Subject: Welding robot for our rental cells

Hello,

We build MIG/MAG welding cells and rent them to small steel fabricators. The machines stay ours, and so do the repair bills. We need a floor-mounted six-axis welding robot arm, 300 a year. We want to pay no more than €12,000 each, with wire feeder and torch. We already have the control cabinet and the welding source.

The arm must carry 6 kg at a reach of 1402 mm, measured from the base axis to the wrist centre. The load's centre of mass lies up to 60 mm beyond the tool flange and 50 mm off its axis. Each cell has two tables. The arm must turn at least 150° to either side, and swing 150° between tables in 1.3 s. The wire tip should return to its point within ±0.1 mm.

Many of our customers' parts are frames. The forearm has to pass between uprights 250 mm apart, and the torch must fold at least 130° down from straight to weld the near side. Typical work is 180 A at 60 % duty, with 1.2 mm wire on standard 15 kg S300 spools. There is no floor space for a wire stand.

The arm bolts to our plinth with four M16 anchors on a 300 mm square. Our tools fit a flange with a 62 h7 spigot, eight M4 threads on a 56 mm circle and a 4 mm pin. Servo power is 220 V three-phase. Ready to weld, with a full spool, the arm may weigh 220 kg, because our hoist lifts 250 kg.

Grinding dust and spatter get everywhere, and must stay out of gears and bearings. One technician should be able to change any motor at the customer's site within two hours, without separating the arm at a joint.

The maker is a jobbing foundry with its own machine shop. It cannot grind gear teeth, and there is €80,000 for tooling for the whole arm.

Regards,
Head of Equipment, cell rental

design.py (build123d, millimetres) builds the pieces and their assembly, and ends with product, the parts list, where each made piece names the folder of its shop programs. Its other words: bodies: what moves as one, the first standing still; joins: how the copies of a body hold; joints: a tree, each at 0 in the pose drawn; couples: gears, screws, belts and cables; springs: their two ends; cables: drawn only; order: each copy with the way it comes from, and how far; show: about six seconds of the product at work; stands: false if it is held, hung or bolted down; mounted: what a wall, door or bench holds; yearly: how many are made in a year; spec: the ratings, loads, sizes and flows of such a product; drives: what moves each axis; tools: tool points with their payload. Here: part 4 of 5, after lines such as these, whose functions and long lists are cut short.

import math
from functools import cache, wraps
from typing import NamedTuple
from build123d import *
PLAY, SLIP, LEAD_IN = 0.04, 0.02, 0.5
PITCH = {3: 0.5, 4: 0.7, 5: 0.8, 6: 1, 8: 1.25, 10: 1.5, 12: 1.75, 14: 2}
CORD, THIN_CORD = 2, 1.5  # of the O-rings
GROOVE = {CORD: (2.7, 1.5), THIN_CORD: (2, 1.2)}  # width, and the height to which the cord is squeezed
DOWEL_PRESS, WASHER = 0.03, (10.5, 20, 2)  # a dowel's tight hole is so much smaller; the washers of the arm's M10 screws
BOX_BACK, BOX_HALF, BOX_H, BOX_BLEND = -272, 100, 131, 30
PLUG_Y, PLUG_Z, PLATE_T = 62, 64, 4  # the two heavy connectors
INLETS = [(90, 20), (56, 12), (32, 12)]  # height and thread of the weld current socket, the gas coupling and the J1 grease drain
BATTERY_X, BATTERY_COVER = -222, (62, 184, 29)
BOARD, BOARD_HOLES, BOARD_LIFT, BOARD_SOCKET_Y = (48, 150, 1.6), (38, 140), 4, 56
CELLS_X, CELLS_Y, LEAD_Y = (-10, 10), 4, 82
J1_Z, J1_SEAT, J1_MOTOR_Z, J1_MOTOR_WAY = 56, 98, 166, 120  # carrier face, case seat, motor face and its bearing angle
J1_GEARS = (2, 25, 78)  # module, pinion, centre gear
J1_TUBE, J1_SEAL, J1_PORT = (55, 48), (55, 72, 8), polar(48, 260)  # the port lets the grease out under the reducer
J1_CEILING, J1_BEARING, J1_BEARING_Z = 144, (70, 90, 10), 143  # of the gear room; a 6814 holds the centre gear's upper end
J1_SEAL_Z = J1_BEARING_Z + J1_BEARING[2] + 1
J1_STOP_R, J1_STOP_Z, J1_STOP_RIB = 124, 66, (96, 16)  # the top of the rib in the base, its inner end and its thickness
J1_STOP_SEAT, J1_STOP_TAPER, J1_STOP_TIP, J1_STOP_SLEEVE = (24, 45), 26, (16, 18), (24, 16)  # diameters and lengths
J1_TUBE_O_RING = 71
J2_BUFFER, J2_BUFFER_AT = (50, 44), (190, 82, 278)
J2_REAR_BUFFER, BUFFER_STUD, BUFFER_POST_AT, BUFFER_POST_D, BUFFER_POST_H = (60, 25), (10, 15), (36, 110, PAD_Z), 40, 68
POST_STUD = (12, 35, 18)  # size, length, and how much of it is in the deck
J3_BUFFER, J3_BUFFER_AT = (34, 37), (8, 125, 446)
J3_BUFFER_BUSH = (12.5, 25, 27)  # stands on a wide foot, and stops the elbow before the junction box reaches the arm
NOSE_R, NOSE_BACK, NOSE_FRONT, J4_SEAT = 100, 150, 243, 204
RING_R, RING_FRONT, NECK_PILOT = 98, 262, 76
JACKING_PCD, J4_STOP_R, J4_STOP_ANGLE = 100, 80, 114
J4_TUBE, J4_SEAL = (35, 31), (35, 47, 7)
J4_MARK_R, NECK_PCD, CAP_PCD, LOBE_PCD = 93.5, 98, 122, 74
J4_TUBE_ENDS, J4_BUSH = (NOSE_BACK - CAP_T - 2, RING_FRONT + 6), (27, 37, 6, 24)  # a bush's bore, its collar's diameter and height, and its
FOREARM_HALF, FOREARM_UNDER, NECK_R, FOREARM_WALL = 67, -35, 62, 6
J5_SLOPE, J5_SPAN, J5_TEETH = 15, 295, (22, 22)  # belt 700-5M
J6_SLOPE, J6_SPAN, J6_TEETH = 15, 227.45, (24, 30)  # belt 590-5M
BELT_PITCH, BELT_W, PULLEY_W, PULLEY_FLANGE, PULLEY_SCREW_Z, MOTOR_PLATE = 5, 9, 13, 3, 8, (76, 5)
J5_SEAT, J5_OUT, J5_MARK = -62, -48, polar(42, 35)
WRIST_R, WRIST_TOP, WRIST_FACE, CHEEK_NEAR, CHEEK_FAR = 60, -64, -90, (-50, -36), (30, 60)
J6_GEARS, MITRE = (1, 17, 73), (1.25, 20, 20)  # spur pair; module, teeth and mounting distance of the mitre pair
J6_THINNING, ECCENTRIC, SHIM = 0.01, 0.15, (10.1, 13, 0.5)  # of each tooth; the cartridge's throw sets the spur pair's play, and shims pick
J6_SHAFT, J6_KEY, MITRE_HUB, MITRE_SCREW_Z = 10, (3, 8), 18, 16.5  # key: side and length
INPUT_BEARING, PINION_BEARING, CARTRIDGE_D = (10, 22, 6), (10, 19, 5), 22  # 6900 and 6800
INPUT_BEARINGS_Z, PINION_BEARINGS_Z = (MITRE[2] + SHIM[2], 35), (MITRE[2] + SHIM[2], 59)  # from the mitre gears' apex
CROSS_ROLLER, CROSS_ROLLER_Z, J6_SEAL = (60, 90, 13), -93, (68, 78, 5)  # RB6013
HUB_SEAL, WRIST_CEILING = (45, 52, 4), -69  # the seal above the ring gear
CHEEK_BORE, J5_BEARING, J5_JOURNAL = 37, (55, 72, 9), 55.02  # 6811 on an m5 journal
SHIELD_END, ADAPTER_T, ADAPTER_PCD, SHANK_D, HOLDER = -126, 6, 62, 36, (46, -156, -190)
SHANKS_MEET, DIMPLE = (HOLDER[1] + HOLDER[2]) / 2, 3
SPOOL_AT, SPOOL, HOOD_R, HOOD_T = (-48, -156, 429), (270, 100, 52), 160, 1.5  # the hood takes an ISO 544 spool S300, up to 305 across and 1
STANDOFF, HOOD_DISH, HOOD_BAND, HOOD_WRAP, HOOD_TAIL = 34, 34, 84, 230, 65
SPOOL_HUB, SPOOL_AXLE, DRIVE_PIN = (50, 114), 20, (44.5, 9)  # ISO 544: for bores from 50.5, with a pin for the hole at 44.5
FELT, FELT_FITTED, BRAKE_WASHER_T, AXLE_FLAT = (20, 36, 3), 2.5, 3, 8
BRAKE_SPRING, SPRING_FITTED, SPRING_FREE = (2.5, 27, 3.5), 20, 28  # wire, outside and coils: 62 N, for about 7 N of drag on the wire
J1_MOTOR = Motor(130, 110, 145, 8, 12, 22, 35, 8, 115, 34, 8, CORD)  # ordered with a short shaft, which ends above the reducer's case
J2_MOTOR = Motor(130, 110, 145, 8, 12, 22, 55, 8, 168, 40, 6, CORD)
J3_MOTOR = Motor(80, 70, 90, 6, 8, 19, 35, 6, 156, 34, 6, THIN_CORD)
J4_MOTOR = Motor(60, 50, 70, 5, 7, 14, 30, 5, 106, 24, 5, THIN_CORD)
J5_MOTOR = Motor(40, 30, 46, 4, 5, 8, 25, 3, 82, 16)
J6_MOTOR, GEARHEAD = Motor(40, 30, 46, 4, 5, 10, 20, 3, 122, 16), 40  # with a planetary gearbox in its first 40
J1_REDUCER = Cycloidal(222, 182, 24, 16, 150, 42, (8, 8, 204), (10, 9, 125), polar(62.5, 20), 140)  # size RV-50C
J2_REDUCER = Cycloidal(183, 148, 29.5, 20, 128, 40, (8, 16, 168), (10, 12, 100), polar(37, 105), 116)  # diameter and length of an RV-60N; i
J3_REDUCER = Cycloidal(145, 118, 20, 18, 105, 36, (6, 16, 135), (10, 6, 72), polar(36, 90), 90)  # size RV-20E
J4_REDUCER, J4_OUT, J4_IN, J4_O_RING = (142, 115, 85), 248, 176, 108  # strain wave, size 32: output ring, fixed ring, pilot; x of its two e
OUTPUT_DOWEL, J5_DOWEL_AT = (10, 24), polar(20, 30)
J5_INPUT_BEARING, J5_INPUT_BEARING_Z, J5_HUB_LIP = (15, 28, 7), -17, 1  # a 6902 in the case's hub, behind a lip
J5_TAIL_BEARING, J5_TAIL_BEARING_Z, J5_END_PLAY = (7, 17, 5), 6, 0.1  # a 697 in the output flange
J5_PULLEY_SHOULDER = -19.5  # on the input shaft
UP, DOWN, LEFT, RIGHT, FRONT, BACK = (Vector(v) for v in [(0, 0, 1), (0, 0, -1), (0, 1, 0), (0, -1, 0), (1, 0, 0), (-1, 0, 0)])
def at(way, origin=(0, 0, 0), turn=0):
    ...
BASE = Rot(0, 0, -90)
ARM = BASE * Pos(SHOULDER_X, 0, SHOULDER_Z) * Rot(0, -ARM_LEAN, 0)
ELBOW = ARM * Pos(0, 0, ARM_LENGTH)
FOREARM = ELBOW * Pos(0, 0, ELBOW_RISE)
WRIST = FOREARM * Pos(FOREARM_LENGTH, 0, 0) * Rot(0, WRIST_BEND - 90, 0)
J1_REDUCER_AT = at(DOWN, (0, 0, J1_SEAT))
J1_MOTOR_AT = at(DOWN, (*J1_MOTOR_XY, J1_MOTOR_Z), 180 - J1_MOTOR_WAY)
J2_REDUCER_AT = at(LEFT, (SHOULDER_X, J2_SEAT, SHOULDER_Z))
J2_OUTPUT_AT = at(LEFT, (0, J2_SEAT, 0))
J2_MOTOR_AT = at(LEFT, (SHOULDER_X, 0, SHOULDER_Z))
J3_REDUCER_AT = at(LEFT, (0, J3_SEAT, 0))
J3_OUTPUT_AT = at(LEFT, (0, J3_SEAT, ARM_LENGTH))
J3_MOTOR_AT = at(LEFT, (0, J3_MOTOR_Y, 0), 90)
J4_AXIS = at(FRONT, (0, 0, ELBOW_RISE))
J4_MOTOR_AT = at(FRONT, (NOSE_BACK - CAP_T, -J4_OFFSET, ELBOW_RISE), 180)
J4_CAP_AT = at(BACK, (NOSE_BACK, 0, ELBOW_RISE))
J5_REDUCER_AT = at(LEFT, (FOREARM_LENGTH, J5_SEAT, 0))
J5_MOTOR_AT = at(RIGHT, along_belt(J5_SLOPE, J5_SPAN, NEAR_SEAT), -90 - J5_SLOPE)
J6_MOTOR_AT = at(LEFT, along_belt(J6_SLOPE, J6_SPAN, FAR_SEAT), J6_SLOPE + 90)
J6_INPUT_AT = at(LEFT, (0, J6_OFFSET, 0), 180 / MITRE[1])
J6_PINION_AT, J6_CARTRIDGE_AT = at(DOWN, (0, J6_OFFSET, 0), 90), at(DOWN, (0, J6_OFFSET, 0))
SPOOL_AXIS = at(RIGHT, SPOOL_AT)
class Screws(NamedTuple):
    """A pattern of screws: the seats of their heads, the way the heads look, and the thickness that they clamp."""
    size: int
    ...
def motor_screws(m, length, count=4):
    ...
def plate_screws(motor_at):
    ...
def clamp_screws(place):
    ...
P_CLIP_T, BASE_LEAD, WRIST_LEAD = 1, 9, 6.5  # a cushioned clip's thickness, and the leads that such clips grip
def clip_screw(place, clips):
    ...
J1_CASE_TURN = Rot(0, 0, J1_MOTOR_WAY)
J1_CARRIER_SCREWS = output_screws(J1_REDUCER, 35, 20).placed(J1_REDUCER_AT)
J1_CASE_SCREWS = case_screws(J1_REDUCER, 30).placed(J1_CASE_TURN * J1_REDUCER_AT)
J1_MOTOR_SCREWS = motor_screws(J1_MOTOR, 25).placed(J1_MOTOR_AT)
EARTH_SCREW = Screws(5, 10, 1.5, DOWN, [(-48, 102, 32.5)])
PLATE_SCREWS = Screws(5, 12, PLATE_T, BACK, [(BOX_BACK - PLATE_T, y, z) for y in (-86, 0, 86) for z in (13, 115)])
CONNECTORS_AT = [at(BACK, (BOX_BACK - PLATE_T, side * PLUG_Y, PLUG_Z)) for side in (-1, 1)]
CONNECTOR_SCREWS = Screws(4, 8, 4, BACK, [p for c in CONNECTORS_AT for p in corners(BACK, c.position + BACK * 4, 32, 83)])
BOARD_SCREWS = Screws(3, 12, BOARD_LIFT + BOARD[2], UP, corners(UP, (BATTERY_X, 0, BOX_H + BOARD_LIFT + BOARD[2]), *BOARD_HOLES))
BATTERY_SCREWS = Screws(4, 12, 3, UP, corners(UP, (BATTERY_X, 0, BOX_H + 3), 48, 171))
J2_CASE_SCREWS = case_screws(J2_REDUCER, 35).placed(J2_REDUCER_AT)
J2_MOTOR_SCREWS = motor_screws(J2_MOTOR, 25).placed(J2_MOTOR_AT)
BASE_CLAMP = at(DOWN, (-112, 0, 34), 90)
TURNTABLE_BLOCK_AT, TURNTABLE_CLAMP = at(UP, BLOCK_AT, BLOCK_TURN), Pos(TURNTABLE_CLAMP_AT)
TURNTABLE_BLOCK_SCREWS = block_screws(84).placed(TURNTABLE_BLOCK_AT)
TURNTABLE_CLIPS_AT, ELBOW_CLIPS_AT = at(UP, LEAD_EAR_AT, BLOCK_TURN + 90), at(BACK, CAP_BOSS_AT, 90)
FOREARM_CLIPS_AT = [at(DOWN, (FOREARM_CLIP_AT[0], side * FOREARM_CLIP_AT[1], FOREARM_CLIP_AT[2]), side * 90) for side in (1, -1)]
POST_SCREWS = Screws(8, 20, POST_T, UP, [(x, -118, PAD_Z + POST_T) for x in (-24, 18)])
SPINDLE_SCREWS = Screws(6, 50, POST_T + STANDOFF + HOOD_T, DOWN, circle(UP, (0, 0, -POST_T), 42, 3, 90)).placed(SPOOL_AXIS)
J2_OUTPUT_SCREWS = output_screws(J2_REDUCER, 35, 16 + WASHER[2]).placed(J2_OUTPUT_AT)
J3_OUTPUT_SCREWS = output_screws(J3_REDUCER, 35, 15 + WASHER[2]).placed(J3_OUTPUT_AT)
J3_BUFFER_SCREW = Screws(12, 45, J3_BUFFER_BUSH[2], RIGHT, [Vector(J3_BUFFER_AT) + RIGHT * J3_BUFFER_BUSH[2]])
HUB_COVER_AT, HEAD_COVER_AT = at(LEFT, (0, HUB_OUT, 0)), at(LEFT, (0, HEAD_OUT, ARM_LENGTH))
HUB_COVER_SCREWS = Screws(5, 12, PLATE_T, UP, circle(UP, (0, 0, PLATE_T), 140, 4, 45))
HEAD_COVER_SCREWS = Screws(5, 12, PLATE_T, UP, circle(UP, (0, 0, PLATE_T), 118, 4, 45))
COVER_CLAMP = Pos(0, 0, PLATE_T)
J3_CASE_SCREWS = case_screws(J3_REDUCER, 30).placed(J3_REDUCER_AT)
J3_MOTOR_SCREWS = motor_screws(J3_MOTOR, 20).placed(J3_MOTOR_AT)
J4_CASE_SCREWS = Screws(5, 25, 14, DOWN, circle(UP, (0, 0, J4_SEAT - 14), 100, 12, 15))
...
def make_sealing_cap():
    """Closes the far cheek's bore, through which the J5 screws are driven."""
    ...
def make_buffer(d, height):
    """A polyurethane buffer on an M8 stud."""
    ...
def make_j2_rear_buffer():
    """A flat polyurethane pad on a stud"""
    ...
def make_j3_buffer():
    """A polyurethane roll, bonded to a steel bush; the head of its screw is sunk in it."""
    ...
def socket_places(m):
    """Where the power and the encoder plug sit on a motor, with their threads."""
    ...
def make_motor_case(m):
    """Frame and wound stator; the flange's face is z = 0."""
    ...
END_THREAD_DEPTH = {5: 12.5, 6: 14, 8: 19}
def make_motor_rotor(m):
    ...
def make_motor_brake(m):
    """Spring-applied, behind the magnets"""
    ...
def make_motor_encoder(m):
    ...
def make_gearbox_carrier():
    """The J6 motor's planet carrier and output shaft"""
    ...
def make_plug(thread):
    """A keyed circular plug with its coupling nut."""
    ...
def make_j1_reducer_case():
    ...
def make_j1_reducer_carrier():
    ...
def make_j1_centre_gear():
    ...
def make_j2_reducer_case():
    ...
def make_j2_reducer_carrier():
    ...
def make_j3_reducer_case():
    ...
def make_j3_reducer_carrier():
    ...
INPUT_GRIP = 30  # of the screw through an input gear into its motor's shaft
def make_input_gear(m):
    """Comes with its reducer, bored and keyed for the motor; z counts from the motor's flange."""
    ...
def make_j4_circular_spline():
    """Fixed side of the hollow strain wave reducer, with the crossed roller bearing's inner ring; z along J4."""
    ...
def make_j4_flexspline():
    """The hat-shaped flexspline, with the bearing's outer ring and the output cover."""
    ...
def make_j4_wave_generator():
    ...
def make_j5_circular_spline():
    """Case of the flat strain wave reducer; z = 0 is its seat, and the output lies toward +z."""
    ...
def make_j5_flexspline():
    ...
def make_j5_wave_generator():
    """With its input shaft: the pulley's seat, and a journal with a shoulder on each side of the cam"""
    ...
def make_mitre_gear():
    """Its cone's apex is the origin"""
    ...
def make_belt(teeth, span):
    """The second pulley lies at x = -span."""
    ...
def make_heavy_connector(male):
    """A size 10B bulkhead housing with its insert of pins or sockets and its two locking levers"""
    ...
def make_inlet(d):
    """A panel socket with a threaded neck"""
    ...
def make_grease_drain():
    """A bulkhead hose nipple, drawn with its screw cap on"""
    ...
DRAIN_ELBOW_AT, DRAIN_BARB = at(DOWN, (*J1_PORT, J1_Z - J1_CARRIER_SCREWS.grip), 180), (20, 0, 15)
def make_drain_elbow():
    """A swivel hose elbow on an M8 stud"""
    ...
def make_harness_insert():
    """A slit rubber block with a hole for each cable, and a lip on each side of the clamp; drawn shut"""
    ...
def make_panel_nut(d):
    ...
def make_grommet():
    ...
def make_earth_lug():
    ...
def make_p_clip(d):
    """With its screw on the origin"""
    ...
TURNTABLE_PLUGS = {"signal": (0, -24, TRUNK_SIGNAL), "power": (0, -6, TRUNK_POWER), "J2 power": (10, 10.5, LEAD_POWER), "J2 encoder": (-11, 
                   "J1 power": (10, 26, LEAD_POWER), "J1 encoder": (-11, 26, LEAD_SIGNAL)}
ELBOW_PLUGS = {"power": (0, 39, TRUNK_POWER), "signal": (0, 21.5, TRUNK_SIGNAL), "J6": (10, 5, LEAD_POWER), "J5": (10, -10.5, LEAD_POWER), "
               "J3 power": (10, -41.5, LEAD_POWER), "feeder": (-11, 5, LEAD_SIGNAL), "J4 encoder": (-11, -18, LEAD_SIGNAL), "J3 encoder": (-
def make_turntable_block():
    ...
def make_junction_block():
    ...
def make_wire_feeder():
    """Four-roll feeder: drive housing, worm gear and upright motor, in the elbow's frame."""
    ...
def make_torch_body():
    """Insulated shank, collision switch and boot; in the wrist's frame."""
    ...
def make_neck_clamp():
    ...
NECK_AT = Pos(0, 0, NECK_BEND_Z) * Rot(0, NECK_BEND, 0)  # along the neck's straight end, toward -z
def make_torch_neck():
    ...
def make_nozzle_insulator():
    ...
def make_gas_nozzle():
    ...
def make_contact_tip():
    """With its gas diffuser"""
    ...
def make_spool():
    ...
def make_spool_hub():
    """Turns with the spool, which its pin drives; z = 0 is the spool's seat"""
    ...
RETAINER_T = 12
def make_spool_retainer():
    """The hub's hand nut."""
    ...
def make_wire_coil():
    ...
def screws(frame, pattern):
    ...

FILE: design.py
def washers(frame, pattern):
    return [frame * at(pattern.way, p) * make_ring(*WASHER) for p in pattern.under(WASHER[2]).seats]


def dowel(place, d, length):
    """With its middle at the place."""
    return place * Pos(0, 0, -length / 2) * make_dowel(d, length)


def diamond_pin(name, frame, point, way, centre=(0, 0, 0)):
    """Stands out of a face, with its relief toward the pilot or dowel at the centre, so that it only clocks the joint."""
    radial = Vector(point) - Vector(centre)
    return frame * Plane(point, x_dir=radial - way * radial.dot(way), z_dir=way).location * make_diamond_pin(*DIAMOND_PINS[name])


def o_ring_at(z, way, cord=CORD):
    """In a groove of the face at z, which looks along way."""
    return Pos(0, 0, z - way * GROOVE[cord][1] / 2)


def motor_o_ring(frame, m):
    return frame * o_ring_at(0, -1, m.cord) * make_o_ring(m.pilot, m.cord)


def end_screw(m, length):
    """Through a pinion's washer into the motor's shaft."""
    grip = END_GAP + END_WASHERS[m.end_thread][2]
    return Screws(m.end_thread, length, grip, UP, [(0, 0, m.reach + grip)])


def end_washer(frame, m):
    return frame * Pos(0, 0, m.reach + END_GAP) * make_ring(*END_WASHERS[m.end_thread])


def back_to_back(place):
    """Two P-clips under one screw."""
    return [place, place * Pos(0, 0, P_CLIP_T) * Rot(0, 0, 180)]

def set_screw_at(tip, z, length):
    return at(FRONT, (tip + length, 0, z))


def pinion_screw_at(motor, sizes, length):
    return set_screw_at(key_top(motor.shaft, motor.key), (sizes[1] + sizes[2]) / 2, length)


FLIP = Rot(180, 0, 0)
J1, J2, J3, J4 = BASE * J1_MOTOR_AT, BASE * J2_MOTOR_AT, ELBOW * J3_MOTOR_AT, ELBOW * J4_MOTOR_AT
J5, J6 = FOREARM * J5_MOTOR_AT, FOREARM * J6_MOTOR_AT
NOSE, J5_CASE, J6_INPUT, J6_PINION, REEL = ELBOW * J4_AXIS, FOREARM * J5_REDUCER_AT, WRIST * J6_INPUT_AT, WRIST * J6_PINION_AT, BASE * SPOOL_AXIS
J5_PULLEYS = [J5 * Pos(0, 0, 8.5), J5_CASE * Pos(0, 0, J5_PULLEY_SHOULDER - PULLEY_W)]
J6_PULLEYS = [J6 * Pos(0, 0, 5.5), J6_INPUT * Pos(0, 0, PULLEY_FAR + PULLEY_W) * FLIP]
INLETS_AT = [BASE * at(BACK, (BOX_BACK - PLATE_T, 0, z)) for z, _ in INLETS]
CLAMPS = [BASE * TURNTABLE_CLAMP, ARM * HUB_COVER_AT * COVER_CLAMP, ARM * HEAD_COVER_AT * COVER_CLAMP, BASE * BASE_CLAMP, ELBOW * ELBOW_CLAMP]
PULLEY_SEATS = [*(key_top(m.shaft, m.key) for m in (J5_MOTOR, J5_MOTOR, J6_MOTOR)), key_top(J6_SHAFT, J6_KEY[0])]
J6_KEYS = [place * at(FRONT, (J6_SHAFT / 2 - 0.6 * J6_KEY[0], 0, z), 90) for place, z in [(J6_INPUT, MITRE_KEY_Z), (J6_PINION, MITRE_KEY_Z), (J6_INPUT, PULLEY_KEY_Z)]]
GREASE_PLUGS = [BASE * at(UP, J1_PLUG), BASE * at(RIGHT, J2_PLUG), *[ARM * at(LEFT, p) for p in ARM_PLUGS], ELBOW * at(RIGHT, J3_PLUG), ELBOW * at(BACK, J4_CAP_PLUG)]
PLUGGED = [(J1, J1_MOTOR), (J2, J2_MOTOR), (J3, J3_MOTOR), (J4, J4_MOTOR)]
J5_OUTPUT = WRIST * at(LEFT, (0, J5_SEAT, 0))
J5_SCREWS, J6_SCREWS = motor_screws(J5_MOTOR, 10), motor_screws(J6_MOTOR, 10)
J2_END_SCREW, J3_END_SCREW = (Screws(6, 40, INPUT_GRIP, UP, [(0, 0, m.reach + INPUT_GRIP)]) for m in (J2_MOTOR, J3_MOTOR))
J1_END_SCREW, J4_END_SCREW = end_screw(J1_MOTOR, 20), end_screw(J4_MOTOR, 12)
J1_STOP = BASE * Pos(J1_STOP_R, 0, J1_SEAT)
BASE_LEAD_CLIPS = [*[CLAMPS[3] * Rot(0, 0, turn) * Pos(clamp_screws(Location()).seats[1]) for turn in (0, 180)], *back_to_back(BASE * TURNTABLE_CLIPS_AT)]
WRIST_LEAD_CLIPS = [*back_to_back(ELBOW * ELBOW_CLIPS_AT), *[FOREARM * place for place in FOREARM_CLIPS_AT]]
CLIP_SEATS = [(BASE * TURNTABLE_CLIPS_AT, 2), (ELBOW * ELBOW_CLIPS_AT, 2), *[(place, 1) for place in WRIST_LEAD_CLIPS[2:]]]
KNOCK_OUT_PLUGS = [ARM * at(LEFT, (p.X, y, p.Z)) for holes, (_, y, _) in zip(KNOCK_OUTS, ARM_PLUGS) for p in holes]

if __name__ == "__main__":
    assembly = Compound(children=[
        BASE * make_base(),  # Base-1
        BASE * at(BACK, (BOX_BACK, 0, PLUG_Z)) * make_connector_plate(),  # Connector plate-1
        *screws(BASE, PLATE_SCREWS),  # Connector plate screw
        BASE * CONNECTORS_AT[1] * make_heavy_connector(male=True),  # Heavy connector-1
        BASE * CONNECTORS_AT[0] * make_heavy_connector(male=False),  # Encoder connector-1
        *screws(BASE, CONNECTOR_SCREWS),  # Connector screw
        INLETS_AT[0] * make_inlet(INLETS[0][1]),  # Weld socket-1
        INLETS_AT[0] * Pos(0, 0, -PLATE_T) * make_panel_nut(INLETS[0][1]),  # Weld socket nut-1
        INLETS_AT[1] * make_inlet(INLETS[1][1]),  # Gas coupling-1
        INLETS_AT[1] * Pos(0, 0, -PLATE_T) * make_panel_nut(INLETS[1][1]),  # Gas coupling nut-1
        INLETS_AT[2] * make_grease_drain(),  # Grease drain-1
        INLETS_AT[2] * Pos(0, 0, -PLATE_T) * make_panel_nut(INLETS[2][1]),  # Grease drain nut-1
        BASE * DRAIN_ELBOW_AT * make_drain_elbow(),  # Drain elbow-1
        *[BASE * Pos(p) * make_ring(3.2, 6, BOARD_LIFT) for p in BOARD_SCREWS.mouths()],  # Board spacer
        BASE * Pos(BATTERY_X, 0, BOX_H + BOARD_LIFT) * make_battery_board(),  # Battery board-1
        *screws(BASE, BOARD_SCREWS),  # Board screw
        BASE * Pos(BATTERY_X, 0, BOX_H) * make_battery_cover(),  # Battery cover-1
        *screws(BASE, BATTERY_SCREWS),  # Battery cover screw
        BASE * Pos(BATTERY_X, LEAD_Y, BOX_H) * make_grommet(),  # Grommet-1
        BASE * Pos(EARTH_SCREW.seats[0]) * make_earth_lug(),  # Earth lug-1
        *screws(BASE, EARTH_SCREW),  # Earth screw
        BASE * Pos(0, 0, J1_Z) * make_j1_cable_tube(),  # J1 cable tube-1
        BASE * J1_REDUCER_AT * make_j1_reducer_carrier(),  # J1 reducer carrier-1
        BASE * J1_REDUCER_AT * o_ring_at(J1_REDUCER.face, -1) * make_o_ring(J1_REDUCER.o_ring),  # J1 carrier O-ring-1
        BASE * o_ring_at(J1_Z - 4, 1) * make_o_ring(J1_TUBE_O_RING),  # J1 tube O-ring-1
        *[diamond_pin("Carrier dowel", frame * place, (*reducer.dowel, reducer.face), UP) for frame, reducer, place in [(BASE, J1_REDUCER, J1_REDUCER_AT), (ARM, J2_REDUCER, J2_OUTPUT_AT), (ARM, J3_REDUCER, J3_OUTPUT_AT)]],  # Carrier dowel
        *screws(BASE, J1_CARRIER_SCREWS),  # J1 carrier screw

        BASE * make_turntable(),  # Turntable-1
        BASE * J1_CASE_TURN * J1_REDUCER_AT * make_j1_reducer_case(),  # J1 reducer case-1
        BASE * J1_REDUCER_AT * o_ring_at(0, -1) * make_o_ring(J1_REDUCER.pilot + 2),  # J1 case O-ring-1
        *screws(BASE, J1_CASE_SCREWS),  # J1 case screw
        BASE * Pos(0, 0, J1_SEAL_Z + J1_SEAL[2]) * FLIP * make_oil_seal(*J1_SEAL),  # J1 tube seal-1
        J1_STOP * make_j1_stop_pin(),  # J1 stop pin-1
        J1_STOP * Pos(0, 0, 1 - J1_STOP_TAPER - J1_STOP_TIP[1]) * make_ring(J1_STOP_TIP[0] - 0.2, *J1_STOP_SLEEVE),  # J1 stop sleeve-1
        BASE * at(DOWN, (0, 0, J1_SEAT), 180 - J1_MOTOR_WAY + 180 / J1_GEARS[2]) * make_j1_centre_gear(),  # J1 centre gear-1
        BASE * Pos(0, 0, J1_BEARING_Z) * make_inner_ring(*J1_BEARING),  # J1 bearing inner ring-1
        BASE * Pos(0, 0, J1_BEARING_Z) * make_outer_ring(*J1_BEARING),  # J1 bearing outer ring-1
        J1 * make_motor_case(J1_MOTOR),  # J1 motor-1
        J1 * make_motor_brake(J1_MOTOR),  # J1 brake-1
        J1 * make_motor_encoder(J1_MOTOR),  # J1 encoder-1
        J1 * make_motor_rotor(J1_MOTOR),  # J1 rotor-1
        J1 * make_j1_pinion(),  # J1 pinion-1
        J1 * pinion_screw_at(J1_MOTOR, J1_PINION, 8) * make_set_screw(6, 8),  # Pinion set screw-1
        end_washer(J1, J1_MOTOR),  # J1 pinion washer-1
        *screws(J1, J1_END_SCREW),  # J1 pinion screw
        *screws(BASE, J1_MOTOR_SCREWS),  # J1 motor screw
        BASE * J2_REDUCER_AT * make_j2_reducer_case(),  # J2 reducer case-1
        BASE * J2_REDUCER_AT * o_ring_at(0, -1) * make_o_ring(J2_REDUCER.pilot + 2),  # J2 case O-ring-1
        *screws(BASE, J2_CASE_SCREWS),  # J2 case screw
        J2 * make_motor_case(J2_MOTOR),  # J2 motor-1
        J2 * make_motor_brake(J2_MOTOR),  # J2 brake-1
        J2 * make_motor_encoder(J2_MOTOR),  # J2 encoder-1
        J2 * make_motor_rotor(J2_MOTOR),  # J2 rotor-1
        J2 * make_input_gear(J2_MOTOR),  # J2 input gear-1
        *screws(J2, J2_END_SCREW),  # J2 input gear screw
        *screws(BASE, J2_MOTOR_SCREWS),  # J2 motor screw
        *[motor_o_ring(motor, m) for motor, m in PLUGGED[:2]],  # Motor O-ring
        *[place * make_set_screw(8, 8) for place in GREASE_PLUGS],  # Grease plug
        BASE * Pos(J2_BUFFER_AT) * make_buffer(*J2_BUFFER),  # J2 buffer-1
        BASE * Pos(BUFFER_POST_AT) * Pos(0, 0, POST_STUD[1] - POST_STUD[2]) * make_stud(*POST_STUD[:2]),  # Post stud-1
        BASE * Pos(BUFFER_POST_AT) * make_buffer_post(),  # Buffer post-1
        BASE * Pos(BUFFER_POST_AT) * Pos(0, 0, BUFFER_POST_H) * make_j2_rear_buffer(),  # J2 rear buffer-1
        BASE * TURNTABLE_BLOCK_AT * make_turntable_block(),  # Turntable block-1
        *screws(BASE, TURNTABLE_BLOCK_SCREWS),  # Turntable block screw
        *[place * make_harness_clamp() for place in CLAMPS],  # Harness clamp
        *[place * make_harness_insert() for place in CLAMPS],  # Harness insert
        *[place * make_p_clip(BASE_LEAD) for place in BASE_LEAD_CLIPS],  # P-clip
        *[place * make_p_clip(WRIST_LEAD) for place in WRIST_LEAD_CLIPS],  # Wrist lead clip
        *[s for place, clips in CLIP_SEATS for s in screws(place, clip_screw(Location(), clips))],  # Clip screw
        *[s for place in [*CLAMPS[:3], CLAMPS[3] * Pos(0, 0, P_CLIP_T), CLAMPS[4]] for s in screws(place, clamp_screws(Location()))],  # Clamp screw
        *[motor * socket_places(m)[0][0] * make_plug(18) for motor, m in PLUGGED],  # Power plug
        *[motor * socket_places(m)[1][0] * make_plug(12) for motor, m in PLUGGED],  # Small plug

        BASE * POST_AT * make_spool_post(),  # Spool post-1
        *screws(BASE, POST_SCREWS),  # Post screw
        REEL * make_spool_standoff(),  # Spool standoff-1
        REEL * Pos(0, 0, STANDOFF) * make_hood_dish(),  # Hood dish-1
        BASE * HOOD_BAND_AT * make_hood_band(),  # Hood band-1
        REEL * make_spool_spindle(),  # Spool spindle-1
        *screws(BASE, SPINDLE_SCREWS),  # Spindle screw
        *[REEL * Pos(0, 0, z - (FELT[2] - FELT_FITTED) / 2) * make_ring(*FELT) for z in FELTS_Z],  # Brake felt
        REEL * Pos(0, 0, SPOOL_Z) * make_spool_hub(),  # Spool hub-1
        REEL * Pos(0, 0, SPRING_Z - BRAKE_WASHER_T) * make_brake_washer(),  # Brake washer-1
        REEL * Pos(0, 0, SPRING_Z) * make_brake_spring(),  # Brake spring-1
        REEL * Pos(0, 0, SPRING_Z + SPRING_FITTED) * make_ring(*SPRING_WASHER),  # Spring washer-1
        *screws(REEL, BRAKE_SCREW),  # Brake screw
        REEL * Pos(0, 0, SPOOL_Z) * make_spool(),  # Spool-1
        REEL * Pos(0, 0, SPOOL_Z) * make_wire_coil(),  # Wire coil-1
        REEL * Pos(0, 0, SPOOL_Z + SPOOL[1]) * make_spool_retainer(),  # Spool retainer-1

        ARM * make_upper_arm(),  # Upper arm-1
        ARM * J2_OUTPUT_AT * make_j2_reducer_carrier(),  # J2 reducer carrier-1
        ARM * J2_OUTPUT_AT * o_ring_at(J2_REDUCER.face, -1) * make_o_ring(J2_REDUCER.o_ring),  # J2 carrier O-ring-1
        *screws(ARM, J2_OUTPUT_SCREWS),  # J2 carrier screw
        ARM * J3_OUTPUT_AT * make_j3_reducer_carrier(),  # J3 reducer carrier-1
        ARM * J3_OUTPUT_AT * o_ring_at(J3_REDUCER.face, -1) * make_o_ring(J3_REDUCER.o_ring),  # J3 carrier O-ring-1
        *[w for pattern in (J2_OUTPUT_SCREWS, J3_OUTPUT_SCREWS) for w in washers(ARM, pattern)],  # Carrier washer
        *screws(ARM, J3_OUTPUT_SCREWS),  # J3 carrier screw
        *[place * make_set_screw(8, 8) for place in KNOCK_OUT_PLUGS],  # Knock-out plug
        ARM * HUB_COVER_AT * make_hub_cover(),  # Hub cover-1
        *screws(ARM * HUB_COVER_AT, HUB_COVER_SCREWS),  # Hub cover screw
        ARM * HEAD_COVER_AT * make_head_cover(),  # Head cover-1
        *screws(ARM * HEAD_COVER_AT, HEAD_COVER_SCREWS),  # Head cover screw
        ARM * at(RIGHT, J3_BUFFER_AT) * make_j3_buffer(),  # J3 buffer-1
        ARM * at(RIGHT, J3_BUFFER_AT) * make_ring(*J3_BUFFER_BUSH),  # J3 buffer bush-1
        *screws(ARM, J3_BUFFER_SCREW),  # J3 buffer screw

        ELBOW * make_elbow_housing(),  # Elbow housing-1
        ELBOW * J3_REDUCER_AT * make_j3_reducer_case(),  # J3 reducer case-1
        ELBOW * J3_REDUCER_AT * o_ring_at(0, -1) * make_o_ring(J3_REDUCER.pilot + 2),  # J3 case O-ring-1
        *screws(ELBOW, J3_CASE_SCREWS),  # J3 case screw
        J3 * make_motor_case(J3_MOTOR),  # J3 motor-1
        J3 * make_motor_brake(J3_MOTOR),  # J3 brake-1
        J3 * make_motor_encoder(J3_MOTOR),  # J3 encoder-1
        J3 * make_motor_rotor(J3_MOTOR),  # J3 rotor-1
        J3 * make_input_gear(J3_MOTOR),  # J3 input gear-1
        *screws(J3, J3_END_SCREW),  # J3 input gear screw
        motor_o_ring(J3, J3_MOTOR),  # J3 motor O-ring-1
        *screws(ELBOW, J3_MOTOR_SCREWS),  # J3 motor screw
        ELBOW * at(RIGHT, J4_PLUG_AT) * make_set_screw(10, 10),  # J4 grease plug-1
        NOSE * make_j4_circular_spline(),  # J4 circular spline-1
        NOSE * o_ring_at(J4_SEAT, -1) * make_o_ring(J4_O_RING),  # J4 case O-ring-1
        *screws(NOSE, J4_CASE_SCREWS),  # J4 case screw
        NOSE * make_j4_wave_generator(),  # J4 wave generator-1
        NOSE * Rot(0, 0, 180) * make_j4_gear(),  # J4 gear-1
        *screws(NOSE, J4_GEAR_SCREWS),  # J4 gear screw
        ELBOW * J4_CAP_AT * make_j4_cap(),  # J4 rear cap-1
        dowel(ELBOW * at(FRONT, J4_CAP_DOWELS[0]), 4, 16),  # J4 cap dowel-1
        diamond_pin("J4 cap diamond pin", ELBOW, J4_CAP_DOWELS[1], BACK, J4_CAP_DOWELS[0]),  # J4 cap diamond pin-1
        *screws(ELBOW, J4_CAP_SCREWS),  # J4 cap screw
        ELBOW * J4_CAP_AT * Pos(0, 0, J4_SEAL[2]) * FLIP * make_oil_seal(*J4_SEAL),  # J4 tube seal-1
        J4 * make_motor_case(J4_MOTOR),  # J4 motor-1
        J4 * make_motor_brake(J4_MOTOR),  # J4 brake-1
        J4 * make_motor_encoder(J4_MOTOR),  # J4 encoder-1
        J4 * make_motor_rotor(J4_MOTOR),  # J4 rotor-1
        J4 * make_j4_pinion(),  # J4 pinion-1
        J4 * pinion_screw_at(J4_MOTOR, J4_PINION, 8) * make_set_screw(6, 8),  # Pinion set screw-2
        end_washer(J4, J4_MOTOR),  # J4 pinion washer-1
        *screws(J4, J4_END_SCREW),  # J4 pinion screw
        motor_o_ring(J4, J4_MOTOR),  # J4 motor O-ring-1
        *screws(ELBOW, J4_MOTOR_SCREWS),  # J4 motor screw
        ELBOW * ELBOW_BLOCK_AT * make_junction_block(),  # Junction block-1
        *screws(ELBOW, ELBOW_BLOCK_SCREWS),  # Elbow block screw
        ELBOW * JUNCTION_AT * make_junction_lid(),  # Junction lid-1
        *screws(ELBOW * JUNCTION_AT, JUNCTION_SCREWS),  # Junction lid screw
        ELBOW * BRACKET_AT * make_feeder_bracket(),  # Feeder bracket-1
        *screws(ELBOW, BRACKET_SCREWS),  # Feeder bracket screw
        ELBOW * make_wire_feeder(),  # Wire feeder-1
        *screws(ELBOW, FEEDER_SCREWS),  # Feeder screw

        FOREARM * make_forearm(),  # Forearm-1
        NOSE * make_j4_ring(),  # J4 ring-1
        NOSE * make_j4_cable_tube(),  # J4 cable tube-1
        *[NOSE * at(way, (0, 0, z)) * make_j4_tube_bush() for way, z in zip((UP, DOWN), J4_TUBE_ENDS)],  # J4 tube bush
        NOSE * make_j4_flexspline(),  # J4 flexspline-1
        NOSE * Pos(0, J4_STOP_R, J4_OUT - 14) * make_dowel(8, 20),  # J4 stop pin-1
        diamond_pin("Forearm dowel", NOSE, (0, NECK_PCD / 2, RING_FRONT), UP),  # Forearm dowel-1
        *screws(NOSE, J4_OUTPUT_SCREWS),  # J4 output screw
        *screws(NOSE, NECK_SCREWS),  # Forearm screw
        FOREARM * Pos(0, 0, FOREARM_UNDER - BELLY_SCREWS.grip) * make_belly_plate(),  # Belly plate-1

        *screws(FOREARM, BELLY_SCREWS),  # Belly plate screw
        *[motor * make_motor_plate() for motor in (J5, J6)],  # Motor plate
        *[s for place in (J5_MOTOR_AT, J6_MOTOR_AT) for s in screws(FOREARM, plate_screws(place))],  # Motor plate screw
        J5 * make_motor_case(J5_MOTOR),  # J5 motor-1
        J5 * make_motor_brake(J5_MOTOR),  # J5 brake-1
        J5 * make_motor_encoder(J5_MOTOR),  # J5 encoder-1
        J5 * make_motor_rotor(J5_MOTOR),  # J5 rotor-1
        *screws(J5, J5_SCREWS),  # J5 motor screw
        *[place * make_j5_pulley() for place in J5_PULLEYS],  # J5 pulley
        *[place * set_screw_at(tip, PULLEY_SCREW_Z, 8) * make_set_screw(4, 8) for place, tip in zip(J5_PULLEYS + J6_PULLEYS, PULLEY_SEATS)],  # Pulley set screw
        J5 * Pos(0, 0, 12) * Rot(0, 0, -90) * make_belt(J5_TEETH, J5_SPAN),  # J5 belt-1
        J5_CASE * make_j5_circular_spline(),  # J5 circular spline-1
        J5_CASE * make_j5_wave_generator(),  # J5 wave generator-1
        J5_CASE * Pos(0, 0, J5_INPUT_BEARING_Z) * make_inner_ring(*J5_INPUT_BEARING),  # J5 input bearing inner ring-1
        J5_CASE * Pos(0, 0, J5_INPUT_BEARING_Z) * make_outer_ring(*J5_INPUT_BEARING),  # J5 input bearing outer ring-1
        J5_CASE * Pos(0, 0, J5_TAIL_BEARING_Z) * make_inner_ring(*J5_TAIL_BEARING),  # J5 tail bearing inner ring-1
        *screws(J5_CASE, J5_CASE_SCREWS),  # J5 case screw
        FOREARM * make_j5_belt_cover(),  # J5 belt cover-1
        *screws(FOREARM, NEAR_COVER_SCREWS),  # J5 cover screw
        J6 * make_motor_case(J6_MOTOR),  # J6 motor-1
        J6 * make_motor_brake(J6_MOTOR),  # J6 brake-1
        J6 * make_motor_encoder(J6_MOTOR),  # J6 encoder-1
        J6 * make_motor_rotor(J6_MOTOR),  # J6 rotor-1
        J6 * make_gearbox_carrier(),  # J6 planet carrier-1
        *screws(J6, J6_SCREWS),  # J6 motor screw
        J6_PULLEYS[0] * make_j6_motor_pulley(),  # J6 motor pulley-1
        J6 * Pos(0, 0, 8.75) * Rot(0, 0, 90) * make_belt(J6_TEETH, J6_SPAN),  # J6 belt-1
        FOREARM * make_j6_belt_cover(),  # J6 belt cover-1
        *screws(FOREARM, FAR_COVER_SCREWS),  # J6 cover screw
        WRIST * at(LEFT, (0, 67, 0)) * make_outer_ring(*J5_BEARING),  # J5 bearing outer ring-1

        WRIST * make_wrist_body(),  # Wrist body-1
        J5_OUTPUT * make_j5_flexspline(),  # J5 flexspline-1
        J5_OUTPUT * Pos(0, 0, J5_TAIL_BEARING_Z) * make_outer_ring(*J5_TAIL_BEARING),  # J5 tail bearing outer ring-1
        diamond_pin("J5 dowel", J5_OUTPUT, (*J5_DOWEL_AT, J5_OUT - J5_SEAT), DOWN),  # J5 dowel-1
        *screws(WRIST, J5_OUTPUT_SCREWS),  # J5 output screw
        WRIST * at(LEFT, (0, CHEEK_FAR[0] - 3, 0)) * make_sealing_cap(),  # Sealing cap-1
        WRIST * at(LEFT) * make_j5_trunnion(),  # J5 trunnion-1
        WRIST * at(LEFT, (0, 67, 0)) * make_inner_ring(*J5_BEARING),  # J5 bearing inner ring-1
        *screws(WRIST, CARTRIDGE_SCREWS),  # Trunnion screw
        J6_INPUT * make_j6_input_shaft(),  # J6 input shaft-1
        *[J6_INPUT * Pos(0, 0, z) * make_inner_ring(*INPUT_BEARING) for z in INPUT_BEARINGS_Z],  # Input bearing inner ring
        *[J6_INPUT * Pos(0, 0, z) * make_outer_ring(*INPUT_BEARING) for z in INPUT_BEARINGS_Z],  # Input bearing outer ring
        J6_INPUT * Pos(0, 0, INPUT_JOURNAL_END) * make_ring(*PULLEY_SPACER),  # J6 pulley spacer-1
        J6_PULLEYS[1] * make_j6_shaft_pulley(),  # J6 shaft pulley-1
        *[place * make_mitre_gear() for place in (J6_INPUT, J6_PINION)],  # Mitre gear
        *[place * Rot(0, 0, 180) * set_screw_at((J6_SHAFT - SLIP) / 2, MITRE_SCREW_Z, 4) * make_set_screw(4, 4) for place in (J6_INPUT, J6_PINION)],  # Mitre set screw
        *[place * Pos(0, 0, MITRE[2]) * make_ring(*SHIM) for place in (J6_INPUT, J6_PINION)],  # Mitre shim
        *[place * make_key() for place in J6_KEYS],  # J6 key
        J6_PINION * make_j6_pinion_shaft(),  # J6 pinion shaft-1
        *[J6_PINION * Pos(0, 0, z) * make_inner_ring(*PINION_BEARING) for z in PINION_BEARINGS_Z],  # Pinion bearing inner ring
        *[J6_PINION * Pos(0, 0, z) * make_outer_ring(*PINION_BEARING) for z in PINION_BEARINGS_Z],  # Pinion bearing outer ring
        WRIST * J6_CARTRIDGE_AT * make_j6_bearing_sleeve(),  # J6 bearing sleeve-1
        WRIST * CARTRIDGE_SCREW_AT * Pos(0, 0, (CARTRIDGE_D - SLIP) / 2 - CONE_BITE) * make_cone_screw(5, 16),  # Sleeve set screw-1
        *[WRIST * at(BACK, p) * make_set_screw(6, 6) for p in WRIST_PLUGS],  # Wrist grease plug
        WRIST * Pos(0, 0, WRIST_CEILING + HUB_SEAL[2]) * FLIP * make_oil_seal(*HUB_SEAL),  # J6 hub seal-1
        WRIST * Pos(0, 0, CROSS_ROLLER_Z) * make_outer_ring(*CROSS_ROLLER),  # J6 bearing outer ring-1
        WRIST * o_ring_at(WRIST_FACE, 1, THIN_CORD) * make_j6_cap_o_ring(),  # J6 cap O-ring-1
        WRIST * make_j6_bearing_cap(),  # J6 bearing cap-1
        *screws(WRIST, RETAINER_SCREWS),  # J6 cap screw
        WRIST * Pos(0, 0, -99) * make_oil_seal(*J6_SEAL),  # J6 seal-1

        WRIST * make_tool_flange(),  # Tool flange-1
        WRIST * Pos(0, 0, CROSS_ROLLER_Z) * make_inner_ring(*CROSS_ROLLER),  # J6 bearing inner ring-1
        WRIST * Rot(0, 0, -90) * make_j6_ring_gear(),  # J6 ring gear-1
        *screws(WRIST, RING_GEAR_SCREWS),  # Ring gear screw
        WRIST * make_wrist_cable_sleeve(),  # Wrist cable sleeve-1
        dowel(WRIST * Pos(FLANGE_PIN) * Pos(0, 0, 2), 4, 12),  # Flange pin-1
        WRIST * make_torch_mount(),  # Torch mount-1
        *screws(WRIST, TOOL_SCREWS),  # Tool screw
        WRIST * make_torch_adapter(),  # Torch adapter-1
        diamond_pin("Adapter pin", WRIST, ADAPTER_PIN, UP),  # Adapter pin-1
        diamond_pin("Torch pin", WRIST, Vector(TORCH_PIN) + UP, DOWN),  # Torch pin-1
        *screws(WRIST, ADAPTER_SCREWS),  # Adapter screw
        WRIST * make_torch_holder(),  # Torch holder-1
        *screws(WRIST, HOLDER_SCREWS),  # Holder screw
        *[WRIST * place * Pos(0, 0, (SHANK_D - PLAY) / 2 - DIMPLE / 2) * make_cone_screw(5, 6) for place in SHANK_SCREWS_AT],  # Shank screw
        WRIST * make_torch_body(),  # Torch body-1
        WRIST * make_neck_clamp(),  # Neck clamp-1
        WRIST * make_torch_neck(),  # Torch neck-1
        WRIST * NECK_AT * make_nozzle_insulator(),  # Nozzle insulator-1
        WRIST * NECK_AT * make_gas_nozzle(),  # Gas nozzle-1
        WRIST * NECK_AT * make_contact_tip(),  # Contact tip-1
    ])


# The product

BLUE, BLACK, DARK, STEEL = "#2f86a6 paint", "#14151b paint", "blackened steel", "steel"
IRON, CAST_ALLOY, BAR_ALLOY, PLATE, GEAR_STEEL = "ductile iron", "aluminium A356", "aluminium 6061-T6", "mild steel S235", "alloy steel 42CrMo4"
MADE = {
    "Base": (IRON, BLACK), "Turntable": (IRON, BLUE), "Upper arm": (CAST_ALLOY, BLUE), "Elbow housing": (CAST_ALLOY, BLUE), "J4 rear cap": (CAST_ALLOY, BLUE),
    "Forearm": (CAST_ALLOY, BLUE), "J5 belt cover": (CAST_ALLOY, BLACK), "J6 belt cover": (CAST_ALLOY, BLUE), "Wrist body": (CAST_ALLOY, BLUE),
    "J1 cable tube": ("steel C45", DARK), "J4 cable tube": ("steel C45", DARK), "J1 pinion": (GEAR_STEEL, STEEL), "J4 pinion": (GEAR_STEEL, STEEL), "J4 gear": (GEAR_STEEL, STEEL),
    "J4 ring": (BAR_ALLOY, BLACK), "J5 pulley": (BAR_ALLOY, "aluminium"), "J6 motor pulley": (BAR_ALLOY, "aluminium"), "J6 shaft pulley": (BAR_ALLOY, "aluminium"),
    "J6 input shaft": (GEAR_STEEL, STEEL), "J6 pinion shaft": (GEAR_STEEL, STEEL), "J6 bearing sleeve": ("steel C45", STEEL),
    "J5 trunnion": ("steel C45", DARK), "Wrist cable sleeve": ("acetal (POM)", "black plastic"),
    "J6 ring gear": (GEAR_STEEL, STEEL), "Tool flange": ("steel C45", DARK),
    "J6 bearing cap": ("steel C45", DARK), "Torch mount": ("phenolic laminate", "black plastic"), "Torch adapter": ("brass C360", "brass"), "Torch holder": (BAR_ALLOY, "aluminium"),
    "Spool standoff": (BAR_ALLOY, BLACK), "Spool spindle": ("steel C45", DARK), "Brake spring": ("spring steel", STEEL), "Brake washer": (PLATE, DARK),
    "Connector plate": (PLATE, BLACK), "Hub cover": (PLATE, BLUE), "Head cover": (PLATE, BLUE), "Junction lid": (PLATE, BLUE), "Belly plate": (PLATE, BLACK),
    "Motor plate": (PLATE, DARK), "Harness clamp": (PLATE, DARK), "Spool post": (PLATE, BLACK), "Feeder bracket": (PLATE, BLACK), "Hood band": ("steel DC01", BLACK),
    "Hood dish": ("steel DC01", BLACK), "Battery cover": ("ABS", "#14151b plastic"), "Battery board": ("FR4", "green plastic"), "Buffer post": ("steel C45", DARK),
    "J1 stop pin": ("structural steel S355", DARK), "J4 tube bush": ("acetal (POM)", "black plastic"),
}
# Screws in metal are set with thread lock; the plugs, and the screws whose holes open into a grease room, with sealant on the thread and under the head.
# The faces of the J4 rear cap and the J4 ring get liquid gasket.
PATTERNS = {
    "Connector plate screw": PLATE_SCREWS, "Connector screw": CONNECTOR_SCREWS, "Board screw": BOARD_SCREWS, "Battery cover screw": BATTERY_SCREWS, "Earth screw": EARTH_SCREW,
    "J1 carrier screw": J1_CARRIER_SCREWS, "J1 case screw": J1_CASE_SCREWS, "J1 motor screw": J1_MOTOR_SCREWS, "J2 case screw": J2_CASE_SCREWS, "J2 input gear screw": J2_END_SCREW,
    "J2 motor screw": J2_MOTOR_SCREWS, "Turntable block screw": TURNTABLE_BLOCK_SCREWS, "Clamp screw": clamp_screws(Location()), "Post screw": POST_SCREWS,
    "Spindle screw": SPINDLE_SCREWS, "Brake screw": BRAKE_SCREW, "J2 carrier screw": J2_OUTPUT_SCREWS, "J3 carrier screw": J3_OUTPUT_SCREWS,
    "Hub cover screw": HUB_COVER_SCREWS, "Head cover screw": HEAD_COVER_SCREWS, "J3 case screw": J3_CASE_SCREWS, "J3 input gear screw": J3_END_SCREW, "J3 motor screw": J3_MOTOR_SCREWS,
    "J4 case screw": J4_CASE_SCREWS, "J4 gear screw": J4_GEAR_SCREWS, "J4 cap screw": J4_CAP_SCREWS, "J4 motor screw": J4_MOTOR_SCREWS, "Elbow block screw": ELBOW_BLOCK_SCREWS,
    "Junction lid screw": JUNCTION_SCREWS, "Feeder bracket screw": BRACKET_SCREWS, "Feeder screw": FEEDER_SCREWS, "J4 output screw": J4_OUTPUT_SCREWS, "Forearm screw": NECK_SCREWS,
    "Belly plate screw": BELLY_SCREWS, "Motor plate screw": plate_screws(J5_MOTOR_AT), "J5 motor screw": J5_SCREWS, "J5 case screw": J5_CASE_SCREWS, "J5 cover screw": NEAR_COVER_SCREWS,
    "J6 motor screw": J6_SCREWS, "J6 cover screw": FAR_COVER_SCREWS, "J5 output screw": J5_OUTPUT_SCREWS, "Trunnion screw": CARTRIDGE_SCREWS, "J6 cap screw": RETAINER_SCREWS,
    "Ring gear screw": RING_GEAR_SCREWS, "Tool screw": TOOL_SCREWS, "Adapter screw": ADAPTER_SCREWS, "Holder screw": HOLDER_SCREWS, "J3 buffer screw": J3_BUFFER_SCREW,
    "J1 pinion screw": J1_END_SCREW, "J4 pinion screw": J4_END_SCREW, "Clip screw": clip_screw(Location(), 1),
}


def xyz(v):
    return [round(c, 4) + 0 for c in v]


def spot(frame, point=(0, 0, 0)):
    return xyz((frame * Pos(point)).position)


def toward(frame, way):
    return xyz((frame * Pos(way)).position - frame.position)


def thread(male, d, pitch, start, end):
    return {"male": male, "d": d, "pitch": pitch, "from": xyz(start), "to": xyz(end)}


def threads(pattern, depth=None):
    depth = depth or math.ceil(pattern.length - pattern.grip + 1.5 * PITCH[pattern.size])
    return [thread(False, pattern.size, PITCH[pattern.size], p, p - pattern.way * depth) for p in pattern.mouths()]


def bought(name, finish, material, grams, threaded=()):
    return {"bought": name, "finish": finish, "material": material, "grams": grams, **({"threads": list(threaded)} if threaded else {})}


MOTOR_FITTINGS = " with shaft seal, 24 V holding brake, thermal protector and 17-bit absolute encoder"


def servo(axis, m, name, grams):
    """A motor's four parts, which share its mass."""
    sockets = [[thread(True, d, 1, place.position, spot(place, (0, 0, 9)))] * (m.side > 40) for place, d in socket_places(m)]
    end = [thread(False, m.end_thread, PITCH[m.end_thread], (0, 0, m.reach), (0, 0, m.reach - END_THREAD_DEPTH[m.end_thread]))] if m.end_thread else []
    name += f" keyed shaft {m.shaft} x {m.reach} tapped M{m.end_thread}," * bool(end) + MOTOR_FITTINGS
    return {f"{axis} motor": bought(name, BLACK, STEEL, round(0.69 * grams), sockets[0]), f"{axis} rotor": bought(name, STEEL, STEEL, round(0.22 * grams), end),
            f"{axis} brake": bought(name, STEEL, STEEL, round(0.05 * grams)), f"{axis} encoder": bought(name, "#14151b plastic", "PA6", round(0.04 * grams), sockets[1])}


def o_ring(inside, cord=CORD):
    return {"bought": f"ORING {inside}x{cord}"}


J1_RATIO, J2_RATIO, J3_RATIO, J4_RATIO, J5_RATIO, J6_RATIO = 32.54, 102.17, 105, 50, 100, 10
RV50, RV60, RV20 = f"hollow cycloidal reducer RV-50C {J1_RATIO}:1, 490 N m", f"cycloidal reducer RV-60N {J2_RATIO}:1, 600 N m", f"cycloidal reducer RV-20E {J3_RATIO}:1, 167 N m"
WAVE32 = f"hollow strain wave reducer size 32, {J4_RATIO}:1, 76 N m"
WAVE20 = f"flat strain wave reducer size 20, {J5_RATIO}:1, 28 N m, input shaft type (6902-2RS and 697), for a radial load of 200 N"
GEARMOTOR = f"AC servo motor 220 V 100 W 0.32 N m 3000 rpm with planetary gearbox {J6_RATIO}:1,"
TORCH, REEL_OF_WIRE = "robot MIG torch 350 A, air-cooled", "spool of welding wire ER70S-6 1.2 mm, 15 kg"
ROLL_BUFFER = "polyurethane buffer {}x{}, 90 Shore A, on a steel bush {}, for M12".format(*J3_BUFFER, J3_BUFFER_BUSH[1])
BOUGHT = {
    **{name: {"bought": f"ISO4762 M{p.size}x{p.length}", "finish": DARK} for name, p in PATTERNS.items()},
    **{name: {"bought": f"ISO4026 M{size}x{length}", "finish": DARK} for name, size, length in [
        ("Pinion set screw", 6, 8), ("Grease plug", 8, 8), ("Knock-out plug", 8, 8), ("J4 grease plug", 10, 10), ("Wrist grease plug", 6, 6), ("Pulley set screw", 4, 8), ("Mitre set screw", 4, 4)]},
    **{name: bought(f"set screw with cone point ISO 4027 M5x{length}", DARK, STEEL, round(0.11 * length, 1), [thread(True, 5, PITCH[5], (0, 0, 2.5), (0, 0, length + 0.4))])
       for name, length in [("Sleeve set screw", 16), ("Shank screw", 6)]},
    **{name: {"bought": "ISO2338 {}x{}".format(*size)} for name, size in [("J4 stop pin", (8, 20)), ("J4 cap dowel", (4, 16)), ("Flange pin", (4, 12))]},
    **{name: bought(f"hardened diamond locating pin {d}x{shank + head:g}", STEEL, STEEL, round(0.0048 * d * d * (shank + head), 1)) for name, (d, shank, head) in DIAMOND_PINS.items()},
    "J1 stop sleeve": bought("polyurethane sleeve 90 Shore A, {}x{}x{}".format(J1_STOP_TIP[0], *J1_STOP_SLEEVE), "#1a1214 plastic", "TPU", 5),
    "J1 pinion washer": bought("large washer ISO 7094 M8", STEEL, STEEL, 13), "J4 pinion washer": bought("large washer ISO 7094 M5", STEEL, STEEL, 3.6),
    "Post stud": {"bought": "ROD M{}x{}".format(*POST_STUD), "finish": DARK}, "Carrier washer": {"bought": "ISO7089 M10"}, "Spring washer": bought("large washer ISO 7094 M8", STEEL, STEEL, 13),
    "J6 key": bought("parallel key DIN 6885 A {0}x{0}x{1}".format(*J6_KEY), STEEL, STEEL, 0.5), "Mitre shim": bought("shim ring 10x13, picked from 0.3 to 0.7 in steps of 0.02", STEEL, STEEL, 0.2),
    "J6 pulley spacer": bought(f"bearing spacer ring 10x13x{PULLEY_SPACER[2]:g}", STEEL, STEEL, 0.8),
    **servo("J1", J1_MOTOR, "AC servo motor 220 V 1 kW 4.8 N m 2000 rpm, 130 frame,", 7000), **servo("J2", J2_MOTOR, "AC servo motor 220 V 1.5 kW 7.2 N m 2000 rpm, 130 frame,", 9000),
    **servo("J3", J3_MOTOR, "AC servo motor 220 V 750 W 2.4 N m 3000 rpm, 80 frame,", 3600), **servo("J4", J4_MOTOR, "AC servo motor 220 V 200 W 0.64 N m 3000 rpm, 60 frame,", 1400),
    **servo("J5", J5_MOTOR, "AC servo motor 220 V 100 W 0.32 N m 3000 rpm, 40 frame,", 700), **servo("J6", J6_MOTOR, GEARMOTOR, 950),
    "J6 planet carrier": bought(GEARMOTOR + MOTOR_FITTINGS, STEEL, STEEL, 120),
    "J1 reducer case": bought(RV50, STEEL, STEEL, 5400), "J1 centre gear": bought(RV50, STEEL, STEEL, 2500),
    "J1 reducer carrier": bought(RV50, STEEL, STEEL, 6700, threads(J1_CARRIER_SCREWS.within(J1_REDUCER_AT))),
    "J2 reducer case": bought(RV60, STEEL, STEEL, 3500), "J2 input gear": bought(RV60, STEEL, STEEL, 250),
    "J2 reducer carrier": bought(RV60, STEEL, STEEL, 5400, threads(J2_OUTPUT_SCREWS.within(J2_OUTPUT_AT))),
    "J3 reducer case": bought(RV20, STEEL, STEEL, 1800), "J3 input gear": bought(RV20, STEEL, STEEL, 160),
    "J3 reducer carrier": bought(RV20, STEEL, STEEL, 2900, threads(J3_OUTPUT_SCREWS.within(J3_OUTPUT_AT))),
    "J4 circular spline": bought(WAVE32, STEEL, STEEL, 1400, threads(J4_CASE_SCREWS)), "J4 flexspline": bought(WAVE32, STEEL, STEEL, 1000),
    "J4 wave generator": bought(WAVE32, STEEL, STEEL, 700, threads(J4_GEAR_SCREWS)),
    "J5 circular spline": bought(WAVE20, STEEL, STEEL, 440), "J5 wave generator": bought(WAVE20, STEEL, STEEL, 120),
    "J5 flexspline": bought(WAVE20, STEEL, STEEL, 140, threads(J5_OUTPUT_SCREWS.within(Pos(0, J5_SEAT, 0) * at(LEFT)), 9.2)),
    **{f"{name} {ring} ring": bought(WAVE20, STEEL, STEEL, round(share * grams)) for ring, share in [("inner", 0.35), ("outer", 0.65)] for name, grams in [("J5 input bearing", 16), ("J5 tail bearing", 5)]},
    "Mitre gear": bought(f"ground mitre gear module {MITRE[0]}, {MITRE[1]} teeth, bore {J6_SHAFT} with keyway, hardened", STEEL, STEEL, 20,
                         [thread(False, 4, PITCH[4], (-MITRE_HUB / 2, 0, MITRE_SCREW_Z), (-J6_SHAFT / 2 + 0.5, 0, MITRE_SCREW_Z))]),
    "J5 belt": bought(f"timing belt HTD 700-5M-{BELT_W}", "black rubber", "rubber", 24), "J6 belt": bought(f"timing belt HTD 590-5M-{BELT_W}", "black rubber", "rubber", 20),
    **{f"{name} {ring} ring": bought(size, STEEL, STEEL, round(share * grams)) for ring, share in [("inner", 0.35), ("outer", 0.65)] for name, size, grams in [
        ("J1 bearing", "ball bearing 6814 70x90x10", 135), ("J5 bearing", "ball bearing 6811-2RS 55x72x9", 83), ("J6 bearing", "crossed roller bearing RB6013 60x90x13", 300),
        ("Input bearing", "ball bearing 6900-2RS 10x22x6", 10), ("Pinion bearing", "ball bearing 6800 10x19x5", 6)]},
    **{name: bought("radial shaft seal NBR {}x{}x{}".format(*size), "black rubber", "rubber NBR", grams) for name, size, grams in [
        ("J1 tube seal", J1_SEAL, 18), ("J4 tube seal", J4_SEAL, 8), ("J6 seal", J6_SEAL, 8), ("J6 hub seal", HUB_SEAL, 3)]},
    **{f"J{k} case O-ring": o_ring(r.pilot + 2) for k, r in enumerate((J1_REDUCER, J2_REDUCER, J3_REDUCER), 1)},
    **{f"J{k} carrier O-ring": o_ring(r.o_ring) for k, r in enumerate((J1_REDUCER, J2_REDUCER, J3_REDUCER), 1)},
    **{name: o_ring(m.pilot, m.cord) for name, m in [("Motor O-ring", J1_MOTOR), ("J3 motor O-ring", J3_MOTOR), ("J4 motor O-ring", J4_MOTOR)]},

    "J4 case O-ring": o_ring(J4_O_RING), "J1 tube O-ring": o_ring(J1_TUBE_O_RING),
    "J6 cap O-ring": bought(f"O-ring NBR {cap_seal_path(0).length / math.pi - THIN_CORD:.0f} x {THIN_CORD}", "black rubber", "rubber NBR", 0.7),
    "J2 buffer": bought("polyurethane buffer {}x{}, M8 stud".format(*J2_BUFFER), "#1a1214 plastic", "TPU", 110, [thread(True, 8, PITCH[8], (0, 0, 0), (0, 0, -12))]),
    "J2 rear buffer": bought("polyurethane buffer {}x{}, 95 Shore A, M{} stud".format(*J2_REAR_BUFFER, BUFFER_STUD[0]), "#1a1214 plastic", "TPU", 100,
                             [thread(True, BUFFER_STUD[0], PITCH[BUFFER_STUD[0]], (0, 0, 0), (0, 0, -BUFFER_STUD[1]))]),
    "J3 buffer": bought(ROLL_BUFFER, "#1a1214 plastic", "TPU", 19), "J3 buffer bush": bought(ROLL_BUFFER, STEEL, STEEL, 78),
    "Grommet": bought("push-in cable grommet for a 12 hole", "black rubber", "rubber", 1), "Earth lug": bought("toothed ring terminal M5, 2.5 mm2", STEEL, "copper", 2),
    "Board spacer": bought("nylon spacer 6x3.2x4", "white plastic", "PA6", 0.1),
    "Sealing cap": bought(f"sealing cap {CHEEK_BORE}x5, steel in ribbed NBR", "black rubber", "rubber NBR", 9),
    **{name: bought(f"cushioned cable clamp, P-clip {d}, for M4", STEEL, STEEL, grams) for name, d, grams in [("P-clip", BASE_LEAD, 5), ("Wrist lead clip", WRIST_LEAD, 4)]},
    "Harness insert": bought(f"slit cable grommet block {INSERT}x{INSERT} for two cables of 11 and two of 10", "black rubber", "rubber NBR", 12),
    "Brake felt": bought("soft felt washer {}x{}x{}".format(*FELT), "grey plastic", "felt", 0.6),
    "Spool hub": bought(f"hub {SPOOL_HUB[0]} with drive pin, for ISO 544 wire spools", "black plastic", "PA6", 200, [thread(True, SPOOL_HUB[0], 3, (0, 0, SPOOL[1] - 6), (0, 0, SPOOL_HUB[1]))]),
    "Spool retainer": bought(f"hand nut M{SPOOL_HUB[0]}x3", "black plastic", "PA6", 30, [thread(False, SPOOL_HUB[0], 3, (0, 0, 0), (0, 0, RETAINER_T))]),
    # Power comes in on pins and the encoder lines on sockets, so that neither of the cabinet's plugs fits the other's inlet
    **{name: bought(f"heavy-duty bulkhead connector size 10B, {gender} insert, 42 poles and earth, 250 V 10 A a pole, with coding pins", "dark grey paint", "aluminium", 190)
       for name, gender in [("Heavy connector", "male"), ("Encoder connector", "female")]},
    "Weld socket": bought("insulated weld current panel socket 35-50, 315 A", "black plastic", "brass", 110, [thread(True, 20, 1.5, (0, 0, 0), (0, 0, -20))]),
    "Gas coupling": bought("bulkhead quick coupling for 6 x 10 gas hose", "brass", "brass", 35, [thread(True, 12, 1.5, (0, 0, 0), (0, 0, -20))]),
    "Grease drain": bought("bulkhead nipple M12 for 8 hose, with screw cap", "brass", "brass", 25, [thread(True, 12, 1.5, (0, 0, 0), (0, 0, -20))]),
    "Drain elbow": bought("swivel hose elbow M8 for 8 hose", "brass", "brass", 25, [thread(True, 8, PITCH[8], (0, 0, 0), (0, 0, -8))]),
    **{f"{name} nut": bought(f"panel nut M{d}x1.5", "brass", "brass", d / 2, [thread(False, d, 1.5, (0, 0, 0), (0, 0, -5))]) for name, (_, d) in zip(("Weld socket", "Gas coupling", "Grease drain"), INLETS)},
    **{name: bought(f"sealed junction block with {len(plugs)} keyed plugs: {power} poles 250 V 10 A and earth, {signal} screened signal poles", "black plastic", "PA6", grams)
       for name, plugs, power, signal, grams in [("Turntable block", TURNTABLE_PLUGS, 16, 12, 130), ("Junction block", ELBOW_PLUGS, 24, 26, 180)]},
    **{name: bought(f"circular plug M{d}, keyed, {rating}", "black plastic", "PA6", grams, [thread(False, d, 1, (0, 0, 0), (0, 0, 9.5))])
       for name, d, rating, grams in [("Power plug", 18, "6 poles 400 V 25 A", 45), ("Small plug", 12, "8 poles 30 V 2 A", 18)]},
    "Wire feeder": bought("four-roll wire feeder 24 V 80 W with gas valve", BLACK, "aluminium", 3600, threads(FEEDER_SCREWS)),
